Hi, our actuator research group needs a very small ultrasonic motor for the bench: a piezo-driven friction motor with a plain output shaft that turns both ways. We'll build them ourselves for our own experiments, about 10 a year, and students will run them, clean them and adjust them with tweezers and a small screwdriver. Visitors and cameras should be able to see the working parts while it runs. Treat it as a premium instrument: careful work is fine, but with so few a year the money has to go into the motors themselves.

At 15 V peak to peak on each drive terminal I want 880 rpm without load and 6.3 µN m of starting torque, and short peaks of 7 µN m shouldn't make it slip. Our two-phase bench supply runs out at 125 kHz. The load is a pointer or mirror of about 0.1 g, perhaps 1 mm off centre, and it must stay put with the power off. The shaft is level in use, and the room is dry and at normal temperature.

Without its wires, keep it within 35 mm along the shaft, 10 mm across and 20 mm high, and under 4 g, because it also goes on a small moving stage. The stage bracket has two M2 screws that run parallel to the shaft, side by side, 3.5 mm apart and 4.8 mm above the base. Our optics need the shaft centre 14.5 mm above the base. Pointers and mirrors clip onto a 1.8 mm plain shaft, and they need at least 7 mm of it clear of the body.

**Design reasoning**

**What the torque asks of the contact**

The output is tiny, so losses that I would normally ignore count here. The contact must pass the 7 µN m peak plus bearing drag, which I allow at 1 µN m. With the power off, the mirror asks little: 0.1 g at 1 mm is 1 µN m. The shaft is level, so its weight goes into the bearings and not into the drive.

I choose a thin tube that bends like a skipping rope. Two bending modes at right angles, driven 90 degrees apart, make both mouths whirl, and a round-nosed rotor in each mouth is dragged round. Swapping the phase order reverses it.

One rotor is the obvious alternative. At 8 mN of preload and a friction coefficient of 0.3, one conical seat passes 0.3 × 8 / sin 25.5° × 1.08 mm = 6 µN m, which is too little. More preload would have to go through the tube into its supports, and these must be soft. At about 4 mN/mm each along the shaft, two supports would let the tube slide more than a millimetre. Two rotors pass 12 µN m and squeeze the tube between them, so the holder carries none of the preload.

**The tube and its frequency**

A solid piezo-ceramic tube would drive well, but I need a conical seat in each mouth with an edge only 0.06 mm thick, and students will handle it. I take titanium grade 2, 2.4 mm outside, 1.9 mm bore and 10 mm long, with 6 µm of PZT grown on its outside. The titanium is also the inner electrode.

Slender-beam theory gives 22.4 / (2π × 10² mm²) × 4,825 m/s × 0.765 mm = 132 kHz. The tube is only four diameters long, so shear and rotary inertia bring that down, to an estimated 106 to 110 kHz. An 8 mm tube would land near 150 kHz, beyond the supply.

At 880 rpm the contact circle runs at 0.10 m/s, so at 106 kHz each mouth must whirl with a radius of at least 0.15 µm. The tip of a bending tube also rocks: at 1.08 mm radius it moves 4.65 × 1.08 / 10 = 0.5 times as far along the axis as across it. A cone at 25.5 degrees from the axis lies nearly square to that motion, so little is lost in radial slip. The noses are spheres of 1.2 mm radius, which seat properly even when slightly tilted.

Four copper electrodes, 8 mm long, lie on the film. Each has 13.9 mm² of 6 µm film, about 9 nF at a relative permittivity near 460, and draws about 35 mA. Enamelled copper wire of 0.05 mm carries that. Facing electrodes take opposite voltages, so the titanium floats near zero and needs no lead of its own, but the supply must give each phase in both polarities, for instance through a centre-tapped transformer.

**Holding something that must vibrate**

A free tube has still points 0.224 of its length from each end, here 2.76 mm from the middle. Silicone washers 0.5 mm thick, centred at 2.6 mm, cover them. Their slotted webs are soft, at an estimated 12 to 27 mN/mm across the shaft. If the rotors lie 0.1 mm off centre, a support resists with up to 2.7 mN, while a seat centres the tube with 8 / tan(25.5° + 16.7°) = 8.8 mN. The tube therefore follows the rotors. Pins in notches stop the washers from turning.

**Preload and the second rotor's torque**

The far rotor is one piece with the output shaft, and a 1 mm rod is bonded into it. The near rotor slides on the rod. A spring pushes it inward and, through a nut, pulls the rod outward.

The near rotor's share of the torque still has to reach the shaft. A flat on the rod would do it, but 6 µN m at 0.5 mm radius is 12 mN of side force. At a friction coefficient of 0.2 that holds back 2.4 of the 8 mN preload. So the spring is the coupling too. Its 1.4 mm end coils are wound into 1.3 mm cups in the rotor and the nut, with no lash and nothing rubbing. I estimate that they hold 60 µN m.

With 16 coils of 0.09 mm wire the rate is 81,500 × 0.09⁴ / (8 × 1.31³ × 16) = 0.0186 N/mm. A compression of 0.43 mm gives 8 mN, and each turn of the M1 × 0.25 nut changes it by 4.6 mN. The nut is slit and pinched so that it stays where it is set.

**Bearings and holder**

Plain bushes on the hubs, under about 0.62 g of turning pieces and mirror, would drag with 0.2 × 6.1 mN × 1.24 mm = 1.5 µN m. Two 682X ball bearings, 2.5 × 6 × 1.8 mm, should take under 1 together if they run dry. Oil would also creep into the seats. The inner rings are bonded on, since a press fit would take up their small play.

The far bearing sits between a shoulder and a lip with 0.1 mm of play, and locates the shaft. The near one has 0.3 mm of float against a tolerance stack of 0.22 mm, and its seat is open at the end.

The holder is clear acrylic, in two halves that meet in the upright plane of the shaft. Aluminium would hide the works, and its 1.09 cm³ would weigh 2.9 g, which takes the motor to about 4.6 g. The halves close on each other round 6.04 mm seats, so they don't squeeze the rings out of round. Four M1.6 screws clamp them at 10 mN m, without thread lock, which would craze the acrylic.

**Making ten a year**

No piece justifies a mould or die. The halves are milled, tapped and polished, and splitting them opens every groove to the cutter. Rotors, nut and tube are turned. The rotors are stainless 303 and the nut is brass, both of which cut cleanly. The washers are laser-cut from sheet, the rod and pins come from straightened wire, and the spring is coiled. The film and electrodes are outside work by a thin-film laboratory. The tube's wall must be even all round so that both bending modes match.

**Assembly and cleaning**

The washers go onto the coated tube from a tapered mandrel, and the leads are bonded on with silver epoxy. The rod is bonded into the far rotor, and the bearing and tube follow over it. The near rotor, bearing, spring and nut are joined first and screwed on as one, 1.7 turns past first touch. This motor is laid into the front half and the rear half closes on it, with two leads threaded through the holes of each half as it meets the motor.

Each lead runs half way round the tube before it leaves, so that it stays soft. Outside, a strip of polyimide tape on each half, 4 × 2 mm, holds that half's two leads against a pull. Silicone in the lead holes would have to be picked out and renewed each time the holder is opened, while tape lifts off with tweezers. The strips lie below the tube and its supports, where they hide none of the working parts.

For cleaning, the near end unscrews through its open seat with the holder shut. The far seat needs the holder taken off its bracket and opened: the strips and the four screws come off, each half slides back along its leads, and the tube slides off the far rotor. Fresh strips go on afterwards, and I cut spares along with the first ones.

**Check against the brief**

- Size: met, 29.9 × 8.55 × 18 mm against 35 × 10 × 20, including screw heads and the 1 mm by which the screw tips stand out.
- Mass: met by estimate, about 3 g against 4: holder 1.3, screws 0.6, bearings 0.4 and the rest 0.6.
- Bracket, shaft height and output: met. The M2 threads and the 14.5 mm height are as given, and 8.1 mm of 1.8 mm shaft stands clear.
- Torque: to be tested. The seats pass 12 µN m less 1 for the bearings, against 7, if friction is 0.3. The film's own limit, estimated at 26 µN m, is unproven.
- Speed: to be tested. The preload that secures the torque may hold it somewhat under 880 rpm at 15 V. The nut can then be backed off, but only to 5.3 mN, where the seats just pass the 7 µN m and the bearings' 1. If that isn't enough, the tube or its film must change.
- Frequency: to be tested by a sweep; expected at 106 to 110 kHz.
- Holding without power: met by calculation. The far seat alone holds 6 µN m against 1.
- Visible works, and adjustment with hand tools: met. The holder is clear, and tweezers turn the nut by its 2 mm flats, 3 mm outside the holder.
- Cleaning with hand tools: met. The near end unscrews with the holder shut, and for the far seat tweezers lift the two strips of tape and a screwdriver takes out the four screws.
- Cost: not costed.

The weak spots are my own trades. Bare titanium on stainless wears, its life is unknown, and the nut must be reset as it does. A long run has to show how often, and when the tube is worn out, before the motors are handed over. With the shaft pointing up, the weight of the near rotor, its bearing and the tube unloads the seats to about 7.2 µN m, or 6.2 after the bearings, just short of the rating. The acrylic is only 0.48 mm thick outside the bearing seats, and its threads take only light tightening.

design.py (build123d, millimetres) builds the pieces and their assembly, and ends with product, the parts list, where each made piece names the folder of its shop programs. Its other words: bodies: what moves as one, the first standing still; joins: how the copies of a body hold; joints: a tree, each at 0 in the pose drawn; holds_by: the pair that keeps a setting, or hand, or load; springs: their two ends; cables: drawn only; order: each copy with the way it comes from, and how far; show: about six seconds of the product at work; in_place: wound, tied or threaded where it sits; yearly: how many are made in a year; spec: the ratings, loads, sizes and flows of such a product; drives: what moves each axis; tools: tool points with their payload; tolerances: datums, sizes and fits that matter, by piece.

FILE: design.py
"""Micro ultrasonic motor: a PZT-coated titanium tube that whirls between two ball-nosed rotors, in a split acrylic holder."""

import math

from build123d import *


# Holder: two halves that meet in the upright plane of the shaft
HALF_T = 3.5
FOOT_L, FOOT_H = 11.5, 9.8
HEAD_L, HEIGHT, BEVEL = 14.5, 18, 2
AXIS_Z, ROOM_D = 14.5, 5
SEAT_D, SEAT_EDGE = 6.04, 0.1  # the halves close on each other, and leave the outer rings round
SEAT_W, LIP_D, LIP_T = 1.9, 5.6, 0.2  # the far bearing lies between a shoulder and a lip, and takes push and pull on the shaft
NEAR_FLOAT = 0.3  # the near seat is open, and its shoulder stands this far behind the bearing
GROOVE_W = 0.8  # grooves for the node supports, as deep as the bearing seats
FLARE_D = 1.3  # countersinks in the split face lead the supports and the far bearing in
PORT_D, PORT_X, PORT_Z = 0.55, 2.85, 0.75  # holes for leads and key pins, above and below each node
MOUNT_D, MOUNT_PITCH, MOUNT_Z, MOUTH = 2, 0.4, 4.8, 0.1  # M2 mounting thread through each foot, and its chamfers

# Clamp screws: M1.6 x 8, small pan head, tightened to 10 mN m and without thread lock, which would craze the acrylic
SCREW_D, SCREW_PITCH, SCREW_L, SCREW_CLEAR = 1.6, 0.35, 8, 1.8
SCREW_SPAN, SCREW_ROWS = 7.5, (2.4, 10)
SCREW_HEAD_D = 2.4
SCREW_HEAD_H, CROSS_L, CROSS_W, CROSS_DEEP = 0.55, 1.4, 0.35, 0.45

# Ball bearings: 682X, open. They run dry: oil would take half the torque, and creep into the friction seats
BEARING_BORE, BEARING_D, BEARING_W = 2.5, 6, 1.8
INNER_RING_D, OUTER_RING_BORE, RING_EDGE = 3.7, 5, 0.08
CAGE_T, CAGE_W = 0.35, 1.3
BALL_D, BALL_PLAY, BALLS = 0.8, 0.02, 8
BALL_TRACK = (INNER_RING_D + OUTER_RING_BORE) / 4

# Stator: a plain titanium tube, its piezoelectric film and four electrodes
STATOR_D, STATOR_BORE, STATOR_L = 2.4, 1.9, 10
CONE_ANGLE = 25.5  # rotor seats, measured from the axis
BALL_SPAN = 10.8  # between the centres of the two ball noses as they lie in the seats
FILM_UM, FILM_L = 6, 9.5  # PZT, so many microns thick, and polarised through them as it grows
ELECTRODES, ELECTRODE_L, ELECTRODE_GAP, ELECTRODE_UM = 4, 8, 0.15, 0.3  # gap and thickness
LAYER_T = 0.03  # film and electrodes are both drawn this thick
DOT_D, DOT_H, DOT_X = 0.8, 0.25, 3.3  # silver epoxy that holds each lead

# Node supports, of 30 Shore A silicone, and their key pins. The hub grips the tube, the halves grip the rim, and a slotted web joins the two.
# It gives 12 to 27 mN a millimetre across the shaft and 4 along it, so the tube follows the rotors: 0.1 off centre takes 2.7 of the 8.8 mN with which a seat centres it
SUPPORT_X, SUPPORT_T = 2.6, 0.5  # each covers a node of the first bending mode, 2.75 from the middle
SUPPORT_BORE, SUPPORT_D = STATOR_D - 0.2, 6.2  # stretched over the tube, and squeezed in its groove
SLOT_W, SLOT_ROWS = 0.4, ((1.7, 0.3, 90), (2.4, 1.1, 0))  # each pair of slots: radius, the bridges between them, and their direction
NOTCH_W, NOTCH_R = 0.6, 2.5  # notches for the key pins
PIN_D, PIN_L = 0.5, 1

# Rotors
NOSE_BALL_R, NOSE_L = 1.2, 0.9  # spherical nose
HUB_D, HUB_LEAD = BEARING_BORE - 0.02, 0.15  # the inner ring is bonded on, against the collar, since a press would take up the bearing's play
COLLAR_D, COLLAR_T, COLLAR_EDGE = 2.9, 0.5, 0.05
SHAFT_D, SHAFT_L, SHAFT_EDGE = 1.8, 8.1, 0.1

# Preload: rod, spring and nut. The spring is also the coupling that passes the sliding rotor's torque to the nut, without lash or rubbing
ROD_D, ROD_PITCH, ROD_EDGE = 1, 0.25, 0.1  # M1
ROD_L, THREAD_L = 21.5, 4.5  # the thread ends under the spring, and stops the nut before the spring is solid
ROD_BORE, BORE_LEAD, SOCKET_L = 1.05, 0.1, 2.7  # in the rotors
SPRING_D, SPRING_WIRE, SPRING_COILS, SPRING_GAP = 1.4, 0.09, 16, 3
CUP_D, CUP_L, CUP_LEAD = SPRING_D - 0.1, 0.2, 0.05  # each end coil is wound into a cup, where it holds 60 uN m, ten times what a rotor gives
SPRING_L = SPRING_GAP + 2 * CUP_L
SPRING_FREE = SPRING_L + 0.43  # at 18.6 mN a millimetre this gives the preload of 8 mN
NUT_D, NUT_AF, NUT_T, NUT_EDGE = 2.4, 2, 1, 0.05
NUT_SLIT, NUT_PINCH = 0.4, 0.02  # slit at the rear and pinched this much under the rod's size, it drags with about 1 mN m
NUT_TURN = -12

# Places along the shaft
CONE = math.radians(CONE_ANGLE)
ROTOR_X = BALL_SPAN / 2
CONE_R = NOSE_BALL_R / math.cos(CONE) - (ROTOR_X - STATOR_L / 2) * math.tan(CONE)
CONE_L = (CONE_R - STATOR_BORE / 2) / math.tan(CONE)
FILM_R = STATOR_D / 2 + LAYER_T
ELECTRODE_R = FILM_R + LAYER_T
NOSE_R = math.sqrt(NOSE_BALL_R**2 - NOSE_L**2)
BEARING_X = HEAD_L / 2 - LIP_T - SEAT_W / 2
HUB_L = BEARING_X + BEARING_W / 2 - ROTOR_X
BACK = HUB_L + COLLAR_T
SPRING_X = CUP_L - ROTOR_X - BACK
NUT_X = -ROTOR_X - BACK - SPRING_GAP
ROD_X = ROTOR_X - NOSE_L + SOCKET_L - ROD_L
TIP_X = ROTOR_X + BACK + SHAFT_L
KEY_TURN = math.degrees(math.asin(PORT_Z / (NOTCH_R / 2 + SUPPORT_D / 4)))

NEAR_SEAT = (-HEAD_L / 2, NEAR_FLOAT + BEARING_W / 2 - BEARING_X)
FAR_SEAT = (BEARING_X - SEAT_W / 2, BEARING_X + SEAT_W / 2)
GROOVES = [(end * SUPPORT_X - GROOVE_W / 2, end * SUPPORT_X + GROOVE_W / 2) for end in (-1, 1)]
FLARES = [(x, AXIS_Z + level * ROOM_D / 2) for x in (-SUPPORT_X, SUPPORT_X, FAR_SEAT[0] + GROOVE_W / 2) for level in (-1, 1)]
SCREWS = [(end * SCREW_SPAN / 2, z) for z in SCREW_ROWS for end in (-1, 1)]
PORTS = [(end * PORT_X, AXIS_Z + level * PORT_Z) for end in (-1, 1) for level in (-1, 1)]

# Leads +sin, +cos, -sin, -cos: the (end, side, level) of each one's port, and its slack run outside. Each node takes one facing pair.
LEAD_D = 0.05
LEAD_X = PORT_X + 0.15  # it passes outside the support's rim
LEAD_LOOP_R = 1.9  # it comes half way round the tube from the opposite electrode, so that it is as soft as the support
STRIP_W, STRIP_L, STRIP_T = 4, 2, 0.1  # tape that holds two leads on each half's face, drawn thick enough to take them in
STRIP_Z, STRIP_LEAD_X = 10.3, 1  # between the upper screws and below the supports, where it hides nothing
LEAD_PORTS = [(-1, -1, 1), (1, -1, -1), (-1, 1, -1), (1, 1, 1)]
LEAD_TAILS = [[(-0.6, -4.8, 6.8), (1.5, -8, 4.5), (6, -11.5, 2.5), (12, -13.5, 1.2), (18, -15, 0.5)],
              [(1.6, -4.8, 6.8), (4.5, -7.2, 4.5), (9, -9.2, 2.5), (14, -10.6, 1.2), (19, -12, 0.5)],
              [(-1.1, 4.8, 6.8), (-1.2, 8, 4.5), (-0.8, 12, 2.6), (0.3, 17.5, 1.2), (2.1, 24, 0.5)],
              [(1.1, 4.8, 6.8), (1.6, 8, 4.5), (2.6, 12, 2.6), (4, 17, 1.2), (5.4, 21.5, 0.5)]]
LEAD_ELECTRODES = [(end, -side, -level) for end, side, level in LEAD_PORTS]
PIN_PORTS = [(end, side, -level) for end, side, level in LEAD_PORTS]

UP = (Align.CENTER, Align.CENTER, Align.MIN)
DOWN = (Align.CENTER, Align.CENTER, Align.MAX)
ABOVE = (Align.CENTER, Align.MIN)


def holder_half(side, screw_hole):
    """One half of the holder, on the front (-1) or rear (1) side of the split."""
    outward = (0, side, 0)
    with BuildPart() as half:
        with BuildSketch(Plane.XZ):
            Rectangle(FOOT_L, FOOT_H, align=ABOVE)
            with Locations((0, FOOT_H)):
                Rectangle(HEAD_L, HEIGHT - FOOT_H, align=ABOVE)
        extrude(amount=HALF_T, dir=outward)
        top_edges = half.edges().filter_by(Axis.X).group_by(Axis.Z)[-1]
        chamfer(top_edges.sort_by(Axis((0, 0, 0), outward))[-1], BEVEL)
        # Room for the stator, support grooves, bearing seats and lip
        with BuildSketch(Plane.XY.offset(AXIS_Z)):
            Rectangle(HEAD_L, ROOM_D / 2, align=ABOVE)
            for start, stop in (NEAR_SEAT, *GROOVES, FAR_SEAT):
                with Locations((start, 0)):
                    Rectangle(stop - start, SEAT_D / 2, align=Align.MIN)
            with Locations((FAR_SEAT[1], 0)):
                Rectangle(LIP_T, LIP_D / 2, align=Align.MIN)
        revolve(axis=Axis((0, 0, AXIS_Z), (1, 0, 0)), mode=Mode.SUBTRACT)
        chamfer(half.edges().filter_by(GeomType.CIRCLE).group_by(Axis.X)[0], SEAT_EDGE)
        # Screw holes and ports, across the half
        with BuildSketch(Plane.XZ):
            with Locations(*SCREWS):
                Circle(screw_hole / 2)
            with Locations(*PORTS):
                Circle(PORT_D / 2)
        extrude(amount=HALF_T, dir=outward, mode=Mode.SUBTRACT)
        # Lead-ins in the split face
        for places, d in ((FLARES, FLARE_D), (SCREWS, screw_hole + 2 * MOUTH)):
            with Locations(*[Location((x, 0, z), (-side * 90, 0, 0)) for x, z in places]):
                Cone(d / 2, 0, d / 2, align=UP, mode=Mode.SUBTRACT)
        # Mounting thread, along the foot
        with BuildSketch(Plane.YZ):
            with Locations((side * HALF_T / 2, MOUNT_Z)):
                Circle(MOUNT_D / 2)
        extrude(amount=FOOT_L / 2, both=True, mode=Mode.SUBTRACT)
        chamfer(half.edges(Select.LAST).filter_by(GeomType.CIRCLE), MOUTH)
    return half.part


def make_front_half():
    return holder_half(-1, SCREW_D)


def make_rear_half():
    return holder_half(1, SCREW_CLEAR)


def make_stator():
    """Plain titanium tube with a cone in each mouth; it is also the film's inner electrode."""
    end = STATOR_L / 2
    with BuildPart() as stator:
        with BuildSketch(Plane.XZ):
            Polygon((STATOR_D / 2, -end), (STATOR_D / 2, end), (CONE_R, end), (STATOR_BORE / 2, end - CONE_L),
                    (STATOR_BORE / 2, CONE_L - end), (CONE_R, -end), align=None)
        revolve(axis=Axis.Z)
    return stator.part


def make_piezo_film():
    """The PZT that is grown on the tube's wall."""
    with BuildPart() as film:
        with BuildSketch():
            Circle(FILM_R)
            Circle(STATOR_D / 2, mode=Mode.SUBTRACT)
        extrude(amount=FILM_L / 2, both=True)
    return film.part


def make_electrode():
    """A strip of evaporated metal on the film; the origin lies on the stator's axis."""
    span = 360 / ELECTRODES - math.degrees(ELECTRODE_GAP / FILM_R)
    with BuildPart() as electrode:
        with BuildSketch(Plane.XZ.rotated((-span / 2, 0, 0))):
            with Locations((0, FILM_R)):
                Rectangle(ELECTRODE_L, LAYER_T, align=ABOVE)
        revolve(axis=Axis.X, revolution_arc=span)
    return electrode.part


def slot_span(radius, bridge):
    """The angle between the centres of a support slot's round ends."""
    return 180 - math.degrees((bridge + SLOT_W) / radius)


def make_node_support():
    """Slotted silicone washer, drawn as cut. The key pins lie in its two notches."""
    with BuildPart() as support:
        with BuildSketch():
            Circle(SUPPORT_D / 2)
            Circle(SUPPORT_BORE / 2, mode=Mode.SUBTRACT)
            for radius, bridge, turn in SLOT_ROWS:
                span = slot_span(radius, bridge)
                for middle in (turn, turn + 180):
                    with BuildLine(mode=Mode.PRIVATE) as way:
                        CenterArc((0, 0), radius, middle - span / 2, span)
                    SlotArc(way.edge(), SLOT_W, mode=Mode.SUBTRACT)
            with GridLocations(0, SUPPORT_D + 2 * NOTCH_R, 1, 2):
                Rectangle(NOTCH_W, SUPPORT_D, mode=Mode.SUBTRACT)
        extrude(amount=SUPPORT_T / 2, both=True)
    return support.part


def rotor_blank():
    """Countersunk spherical nose, hub and collar; the origin is the sphere's centre."""
    mouth = ROD_BORE / 2 + BORE_LEAD
    with BuildPart() as rotor:
        with BuildSketch(Plane.XZ):
            with BuildLine():
                Polyline((NOSE_BALL_R, 0), (HUB_D / 2, HUB_LEAD), (HUB_D / 2, HUB_L), (COLLAR_D / 2, HUB_L), (COLLAR_D / 2, BACK), (0, BACK),
                         (0, mouth - NOSE_L), (mouth, -NOSE_L), (NOSE_R, -NOSE_L))
                RadiusArc((NOSE_R, -NOSE_L), (NOSE_BALL_R, 0), -NOSE_BALL_R)
            make_face()
        revolve(axis=Axis.Z)
        chamfer(rotor.edges().filter_by(GeomType.CIRCLE).sort_by(Axis.Z)[-1], COLLAR_EDGE)
    return rotor.part


def make_fixed_rotor():
    """The far rotor, in one piece with the output shaft. The rod is bonded into its socket on the lathe, held true by the tailstock."""
    blank = rotor_blank()
    with BuildPart() as rotor:
        add(blank)
        with Locations((0, 0, BACK)):
            Cylinder(SHAFT_D / 2, SHAFT_L, align=UP)
        chamfer(rotor.edges().sort_by(Axis.Z)[-1], SHAFT_EDGE)
        with Locations((0, 0, -NOSE_L)):
            Cylinder(ROD_BORE / 2, SOCKET_L, align=UP, mode=Mode.SUBTRACT)
    return rotor.part


def make_sliding_rotor():
    """The near rotor. It slides freely on the rod, and the spring's end is fast in its cup."""
    blank = rotor_blank()
    with BuildPart() as rotor:
        add(blank)
        with Locations((0, 0, BACK)):
            Hole(ROD_BORE / 2)
            CounterSinkHole(CUP_D / 2, CUP_D / 2 + CUP_LEAD, CUP_L, 90)
    return rotor.part


def make_rod():
    """Tie rod through the stator; the thread starts at z = 0."""
    with BuildPart() as rod:
        Cylinder(ROD_D / 2, ROD_L, align=UP)
        chamfer(rod.edges().filter_by(GeomType.CIRCLE), ROD_EDGE)
    return rod.part


def make_spring():
    with BuildPart() as spring:
        with BuildSketch():
            Circle(SPRING_D / 2)
            Circle(SPRING_D / 2 - SPRING_WIRE, mode=Mode.SUBTRACT)
        extrude(amount=SPRING_L)
    return spring.part


def make_nut():
    """Round M1 stiff nut, with two flats for tweezers and a cup for the spring."""
    with BuildPart() as nut:
        Cylinder(NUT_D / 2, NUT_T, align=UP)
        chamfer(nut.edges().filter_by(GeomType.CIRCLE), NUT_EDGE)
        Box(NUT_D, NUT_AF, NUT_T, align=UP, mode=Mode.INTERSECT)
        with Locations((0, 0, NUT_T)):
            Hole((ROD_D - NUT_PINCH) / 2)
            CounterSinkHole(CUP_D / 2, CUP_D / 2 + CUP_LEAD, CUP_L, 90)
        with BuildSketch():
            Rectangle(NUT_SLIT, NUT_D, align=ABOVE)
        extrude(amount=NUT_T, mode=Mode.SUBTRACT)
    return nut.part


def bearing_ring(seat_d, race_d, ball_d):
    """A ring from its seat to its raceway side, with the groove for the balls."""
    with BuildPart() as ring:
        with BuildSketch(Plane.XZ) as section:
            with Locations(((seat_d + race_d) / 4, 0)):
                Rectangle(abs(seat_d - race_d) / 2, BEARING_W)
            chamfer(section.vertices().filter_by(lambda corner: math.isclose(corner.X, seat_d / 2)), RING_EDGE)
            with Locations((BALL_TRACK, 0)):
                Circle(ball_d / 2, mode=Mode.SUBTRACT)
        revolve(axis=Axis.Z)
    return ring.part


def make_bearing_outer():
    # The balls and their cage are drawn in one with the outer ring
    ring = bearing_ring(BEARING_D, OUTER_RING_BORE, BALL_D - 3 * BALL_PLAY)
    with BuildPart() as outer:
        with BuildSketch():
            Circle(BALL_TRACK + CAGE_T / 2)
            Circle(BALL_TRACK - CAGE_T / 2, mode=Mode.SUBTRACT)
        extrude(amount=CAGE_W / 2, both=True)
        with PolarLocations(BALL_TRACK, BALLS):
            Sphere(BALL_D / 2, rotation=(0, 90, 0))
        add(ring)
    return outer.part


def make_bearing_inner():
    return bearing_ring(BEARING_BORE, INNER_RING_D, BALL_D + BALL_PLAY)


def make_clamp_screw():
    with BuildPart() as screw:
        Cylinder(SCREW_HEAD_D / 2, SCREW_HEAD_H, align=UP)
        fillet(screw.edges().sort_by(Axis.Z)[-1], SCREW_HEAD_H / 2)
        Cylinder(SCREW_D / 2, SCREW_L, align=DOWN)
        chamfer(screw.edges().sort_by(Axis.Z)[0], SCREW_PITCH / 2)
        with BuildSketch(Plane.XY.offset(SCREW_HEAD_H)):
            Rectangle(CROSS_L, CROSS_W)
            Rectangle(CROSS_W, CROSS_L)
        extrude(amount=-CROSS_DEEP, mode=Mode.SUBTRACT)
    return screw.part


def make_key_pin():
    """Keeps a support, and with it the stator, from turning."""
    with BuildPart() as pin:
        Cylinder(PIN_D / 2, PIN_L, align=UP)
        chamfer(pin.edges().filter_by(GeomType.CIRCLE), PIN_D / 10)
    return pin.part


def make_lead_joint():
    """A dot of silver epoxy on an electrode; the origin lies on the stator's axis."""
    with BuildPart() as dot:
        Cylinder(DOT_D / 2, ELECTRODE_R + DOT_H, align=UP)
        fillet(dot.edges().sort_by(Axis.Z)[-1], DOT_H)
        Cylinder(ELECTRODE_R, 2 * DOT_D, rotation=(0, 90, 0), mode=Mode.SUBTRACT)
    return dot.part


def make_lead_strip():
    """Tape that holds two leads against a pull, and is peeled off before the holder is opened; the origin lies on the holder's face."""
    with BuildPart() as strip:
        with BuildSketch():
            Rectangle(STRIP_W, STRIP_T, align=ABOVE)
            with Locations((-STRIP_LEAD_X, STRIP_T / 2), (STRIP_LEAD_X, STRIP_T / 2)):
                Circle(LEAD_D / 2, mode=Mode.SUBTRACT)
        extrude(amount=STRIP_L / 2, both=True)
    return strip.part


def on_shaft(x, way=1, turn=0):
    """A place on the motor's axis, with the piece's z along +x (way 1) or -x (way -1)."""
    return Location((x, 0, AXIS_Z)) * Rot(turn, 0, 0) * Rot(0, way * 90, 0)


def on_electrode(x, side, level):
    """A place on the motor's axis, with the piece's z through the middle of an electrode."""
    return Location((x, 0, AXIS_Z), (-side * (90 - level * 180 / ELECTRODES), 0, 0))


def on_face(side):
    """The tape's place on the outer face of a half, with the piece's y outward."""
    return Location((0, side * HALF_T, STRIP_Z), (0, 0, 90 - side * 90))


def lead(port, tail):
    """A lead from its dot, half way round the tube, through its port and under the tape, then slack toward the bench amplifier."""
    end, side, level = port

    def round_tube(angle, radius):
        cos, sin = math.cos(math.radians(angle)), math.sin(math.radians(angle))
        return [end * DOT_X, side * radius * cos, AXIS_Z + level * radius * sin], [0, side * sin, -level * cos]

    held = [round_tube(225, ELECTRODE_R + DOT_H / 2), *(round_tube(angle, LEAD_LOOP_R) for angle in (160, 110, 60)),
            *(([end * LEAD_X, side * y, AXIS_Z + level * PORT_Z], [0, side, 0]) for y in (ROOM_D / 2, HALF_T)),
            *(([end * STRIP_LEAD_X, side * (HALF_T + STRIP_T / 2), z], [0, 0, -1]) for z in (STRIP_Z + STRIP_L / 2, STRIP_Z - STRIP_L / 2))]
    path = [Vector(at) for at in (held[-1][0], *tail, tail[-1])]
    slack = [(list(at), list((after - before).normalized())) for before, at, after in zip(path, path[1:], path[2:])]
    return {"d": LEAD_D, "finish": "copper", "through": [["frame", at, way] for at, way in held + slack]}


if __name__ == "__main__":
    outer, inner, support = make_bearing_outer(), make_bearing_inner(), make_node_support()
    screw, pin, dot, strip = make_clamp_screw(), make_key_pin(), make_lead_joint(), make_lead_strip()
    electrode = make_electrode()
    assembly = Compound(children=[
        Location((0, 0, 0)) * make_front_half(),  # Front half-1
        Location((0, 0, 0)) * make_rear_half(),  # Rear half-1
        *[Location((x, HALF_T, z), (-90, 0, 0)) * screw for x, z in SCREWS],  # Clamp screw
        on_shaft(0) * make_stator(),  # Stator-1
        on_shaft(0) * make_piezo_film(),  # Piezo film-1
        *[on_electrode(0, side, level) * electrode for _, side, level in LEAD_ELECTRODES],  # Electrode
        *[on_shaft(end * SUPPORT_X, 1, -end * KEY_TURN) * support for end in (-1, 1)],  # Node support
        *[Location((end * PORT_X, side * HALF_T, AXIS_Z + level * PORT_Z), (side * 90, 0, 0)) * pin for end, side, level in PIN_PORTS],  # Key pin
        *[on_electrode(end * DOT_X, side, level) * dot for end, side, level in LEAD_ELECTRODES],  # Lead joint
        *[on_face(side) * strip for side in (-1, 1)],  # Lead strip
        *[on_shaft(end * BEARING_X) * outer for end in (-1, 1)],  # Bearing outer
        *[on_shaft(end * BEARING_X) * inner for end in (-1, 1)],  # Bearing inner
        on_shaft(ROTOR_X) * make_fixed_rotor(),  # Fixed rotor-1
        on_shaft(-ROTOR_X, -1) * make_sliding_rotor(),  # Sliding rotor-1
        on_shaft(ROD_X) * make_rod(),  # Rod-1
        on_shaft(SPRING_X, -1) * make_spring(),  # Spring-1
        on_shaft(NUT_X - NUT_T, 1, NUT_TURN) * make_nut(),  # Nut-1
    ])

BEARING = {"bought": "ball bearing 682X, 2.5 x 6 x 1.8, open, washed and run dry, without oil or grease", "material": "stainless steel", "finish": "stainless steel"}
FOUR, HALVES = (1, 2, 3, 4), {-1: "Front half-1", 1: "Rear half-1"}
FINE = "ISO 2768-fH"
HUB_FIT = {"at": [HUB_D / 2, 0, HUB_L / 2], "size": "h7"}
HUB_DATUMS = [HUB_FIT["at"], [COLLAR_D / 2 - COLLAR_EDGE, 0, BACK]]
product = {
    "name": "Micro ultrasonic motor",
    "yearly": 10,  # a laboratory's prototypes
    "pieces": {
        "Front half": {"folder": "front_half", "material": "acrylic", "finish": "clear"},
        "Rear half": {"folder": "rear_half", "material": "acrylic", "finish": "clear"},
        "Stator": {"folder": "stator", "material": "titanium grade 2", "finish": "titanium"},
        # The shop has neither autoclave nor evaporator. The turned tube goes out to a thin-film laboratory with its coating order, and comes back with these on it
        "Piezo film": {"bought": f"PZT piezoelectric film, {FILM_UM} um, d31 -30 pC/N, grown hydrothermally on the stator tube as an outside operation",
                       "material": "PZT ceramic", "finish": "grey ceramic", "grams": 0.003},
        "Electrode": {"bought": f"copper electrode, {ELECTRODE_UM} um, evaporated on the film through a mask as an outside operation",
                      "material": "copper", "finish": "copper", "grams": 0.00004},
        "Node support": {"folder": "node_support", "material": "silicone", "finish": "clear"},
        "Fixed rotor": {"folder": "fixed_rotor", "material": "stainless steel 303", "finish": "polished stainless steel"},
        "Sliding rotor": {"folder": "sliding_rotor", "material": "stainless steel 303", "finish": "polished stainless steel"},
        "Rod": {"folder": "rod", "material": "stainless steel 304", "finish": "stainless steel",
                "threads": [{"male": True, "d": ROD_D, "pitch": ROD_PITCH, "from": [0, 0, 0], "to": [0, 0, THREAD_L]}]},
        "Spring": {"folder": "spring", "material": "spring steel", "finish": "blackened steel"},
        "Nut": {"folder": "nut", "material": "brass C360", "finish": "brass",
                "threads": [{"male": False, "d": ROD_D, "pitch": ROD_PITCH, "from": [0, 0, 0], "to": [0, 0, NUT_T - CUP_L]}]},
        "Bearing outer": {**BEARING, "grams": 0.13},
        "Bearing inner": {**BEARING, "grams": 0.07},
        "Clamp screw": {"bought": "precision pan head screw M1.6x8, JCIS 10-70, stainless", "material": "stainless steel", "finish": "stainless steel",
                        "threads": [{"male": True, "d": SCREW_D, "pitch": SCREW_PITCH, "from": [0, 0, 0], "to": [0, 0, -SCREW_L]}]},
        "Key pin": {"folder": "key_pin", "material": "stainless steel 304", "finish": "stainless steel"},
        "Lead joint": {"bought": "silver-filled epoxy resin, one dot", "material": "epoxy resin", "finish": "silver", "grams": 0.0003},
        "Lead strip": {"bought": f"polyimide tape, 0.06 thick, with silicone adhesive, cut to {STRIP_W} x {STRIP_L}",
                       "material": "polyimide plastic", "finish": "clear amber", "grams": 0.0006},
    },
    # The sliding rotor, with its bearing, finds its own place along the rod, and slips in its seat when the nut is turned; it is one body with the shaft here
    "bodies": {"frame": ["Front half-1"],
               "rotor": ["Fixed rotor-1", "Sliding rotor-1", "Rod-1", "Bearing inner-1", "Bearing inner-2", "Spring-1"],
               "nut": ["Nut-1"]},
    # The film and the electrodes adhere as they are deposited, without an adhesive, and the supports are stretched over them rather than pressed.
    # The spring is fast in the nut's cup as it is in the rotor's, though the nut is a body of its own here
    "joins": [["Rod-1", "Fixed rotor-1", "glue"], ["Bearing inner-1", "Sliding rotor-1", "glue"], ["Bearing inner-2", "Fixed rotor-1", "glue"],
              ["Spring-1", "Sliding rotor-1", "press"],
              ["Piezo film-1", "Stator-1", "glue"],
              *[[f"Electrode-{k}", "Piezo film-1", "glue"] for k in FOUR],
              *[[f"Lead joint-{k}", f"Electrode-{k}", "glue"] for k in FOUR],
              *[[f"Node support-{k}", "Piezo film-1", "press"] for k in (1, 2)],
              *[[f"Node support-{k}", half, "clamp"] for k in (1, 2) for half in HALVES.values()],
              *[[f"Key pin-{k}", HALVES[side], "glue"] for k, (_, side, _) in zip(FOUR, PIN_PORTS)],
              *[[f"Lead strip-{k}", half, "glue"] for k, half in zip(FOUR, HALVES.values())]],
    "joints": [{"name": "shaft", "type": "hinge", "on": "frame", "moves": "rotor", "at": [0, 0, AXIS_Z], "axis": [1, 0, 0]},
               # Set by hand, 4.6 mN a turn, from 0.2 to 20 mN, and set again as the seats wear. The nut's own drag holds it.
               # Inward the thread's end stops it. Outward nothing does: nut, spring, sliding rotor and near bearing come off as one, for cleaning
               {"name": "preload", "type": "screw", "on": "rotor", "moves": "nut", "at": [NUT_X, 0, AXIS_Z], "axis": [1, 0, 0],
                "pitch": ROD_PITCH, "range": [-600, 900], "holds_by": ["Nut-1", "Rod-1"]}],
    # The spring pushes the sliding rotor into one cone and, through nut and rod, pulls the fixed rotor into the other
    "springs": [{"copy": "Spring-1", "from": ["rotor", [SPRING_X, 0, AXIS_Z]], "to": ["nut", [SPRING_X - SPRING_L, 0, AXIS_Z]]}],
    # Direct friction drive, 880 rpm either way. The film can give 26 uN m, and the seats pass 2 x 0.3 x 8 mN / sin 25.5 x 1.08 mm = 12 uN m.
    # The two dry bearings take under 1 of that, which leaves 11 against the peak of 7. The same friction holds the shaft without power.
    "drives": [{"joint": "shaft", "by": ["Stator-1", "Fixed rotor-1"], "rated": 6.3e-6, "peak": 7e-6, "speed": 880 * 6, "brake": False}],
    "tools": [{"on": "Fixed rotor-1", "at": [TIP_X, 0, AXIS_Z], "payload_kg": 0.0001}],
    # Supply: a two-channel generator with two amplifiers and centre-tapped transformers, which is bench equipment and left out.
    #   Rail sin, 106 kHz, 30 V p-p from lead 1 to lead 3, 35 mA at most: lead 1 to the rear lower electrode, lead 3 to the front upper.
    #   Rail cos, the same, 90 degrees ahead or behind for the two directions: lead 2 to the rear upper electrode, lead 4 to the front lower.
    #   The centre taps are earthed, and the titanium floats at zero between the opposite phases, so the film has 15 V p-p under each electrode.
    #   The amplifiers' output switch is the stop. The motor has no board, brake, encoder or plug.
    #   The leads are 0.05 enamelled copper, good for 100 mA in free air; their free ends go to the transformers' terminals
    "cables": [lead(port, tail) for port, tail in zip(LEAD_PORTS, LEAD_TAILS)],
    # The motor is built and preloaded aside, so that bearings and tube have found their places before the holder closes on them.
    # The film grows on the tube in its bath, and the electrodes are evaporated from each side in turn.
    # The supports go on from a tapered mandrel, whose stop sets them on the nodes. The near end is put together first, and screwed on as one.
    # The leads are bonded with their dots, and threaded through the ports of each half as it meets the motor
    "order": [
        {"put": ["Front half-1"]},
        {"put": ["Key pin-1", "Key pin-2"], "from": [0, -1, 0], "travel": 4},
        {"group": "stator", "steps": [
            {"put": ["Stator-1"]},
            {"put": ["Piezo film-1"], "in_place": "poured"},
            *[{"put": [f"Electrode-{k}"], "from": [0, side, level], "travel": 3} for k, (_, side, level) in zip(FOUR, LEAD_ELECTRODES)],
            {"put": ["Node support-1"], "from": [-1, 0, 0], "travel": 4},
            {"put": ["Node support-2"], "from": [1, 0, 0], "travel": 4},
            {"put": [f"Lead joint-{k}" for k in FOUR], "in_place": "poured"}]},
        {"group": "near end", "steps": [
            {"put": ["Sliding rotor-1"]},
            {"put": ["Bearing outer-1", "Bearing inner-1"], "from": [1, 0, 0], "travel": 4},
            {"put": ["Spring-1"], "from": [-1, 0, 0], "travel": 2},
            {"put": ["Nut-1"], "from": [-1, 0, 0], "travel": 2}]},
        {"group": "motor", "steps": [
            {"put": ["Fixed rotor-1"]},
            {"put": ["Rod-1"], "from": [-1, 0, 0], "travel": 4},
            {"put": ["Bearing outer-2", "Bearing inner-2"], "from": [-1, 0, 0], "travel": 23},
            {"put": ["@stator"], "from": [-1, 0, 0], "travel": 21},
            {"put": ["@near end"], "from": [-1, 0, 0], "travel": 12}]},
        {"put": ["@motor"], "from": [0, 1, 0], "travel": 8},
        {"group": "rear", "steps": [{"put": ["Rear half-1"]}, {"put": ["Key pin-3", "Key pin-4"], "from": [0, 1, 0], "travel": 4}]},
        {"put": ["@rear"], "from": [0, 1, 0], "travel": 8},
        {"put": [f"Clamp screw-{k}" for k in FOUR], "from": [0, 1, 0], "travel": 10},
        {"put": ["Lead strip-1"], "from": [0, -1, 0], "travel": 4},
        {"put": ["Lead strip-2"], "from": [0, 1, 0], "travel": 4}],
    "show": [{"move": {"preload": 360}, "seconds": 1}, {"move": {"preload": 0}, "seconds": 1},
             {"move": {"shaft": 1080}, "seconds": 2, "steady": True}, {"move": {"shaft": 0}, "seconds": 2, "steady": True}],
    # The stator is gauged over two balls to 0.05, and each nose from its collar to 0.02. With the seats that is 0.22 at worst, within the near bearing's float
    "tolerances": {
        **{half: {"general": FINE, "datums": [[0, 0, FOOT_H], [FAR_SEAT[0], side * (ROOM_D + SEAT_D) / 4, AXIS_Z], [0, side * HALF_T / 2, 0]],
                  "features": [*({"at": [end * BEARING_X, 0, AXIS_Z], "d": SEAT_D, "size": [-0.02, 0.02], "position": 0.04} for end in (-1, 1)),
                               *({"at": [x, side * (LIP_D + SEAT_D) / 4, AXIS_Z], "place": 0.04} for x in (NEAR_SEAT[1], FAR_SEAT[1]))]}
           for half, side in (("Front half", -1), ("Rear half", 1))},
        "Stator": {"general": FINE, "features": [{"at": [STATOR_D / 2, 0, 0], "size": "h9"}]},
        "Fixed rotor": {"general": FINE, "datums": HUB_DATUMS, "features": [HUB_FIT, {"at": [ROD_BORE / 2, 0, 0], "size": "H11", "position": 0.03}]},
        "Sliding rotor": {"general": FINE, "datums": HUB_DATUMS,
                          "features": [HUB_FIT, {"at": [ROD_BORE / 2, 0, 0], "size": "H11", "position": 0.03},
                                       {"at": [CUP_D / 2, 0, BACK - CUP_L / 2], "size": "H9"}]},
        "Rod": {"general": FINE, "features": [{"at": [ROD_D / 2, 0, ROD_L / 2], "size": "h10"}]},
        "Nut": {"general": FINE, "features": [{"at": [CUP_D / 2, 0, NUT_T - CUP_L / 2], "size": "H9"}]}},
    "spec": {"size": [30, 8.5, 18], "grams": 3, "volts": 15, "rpm": 880, "mates": [["Front half-1", "M2"], ["Rear half-1", "M2"]]},
}
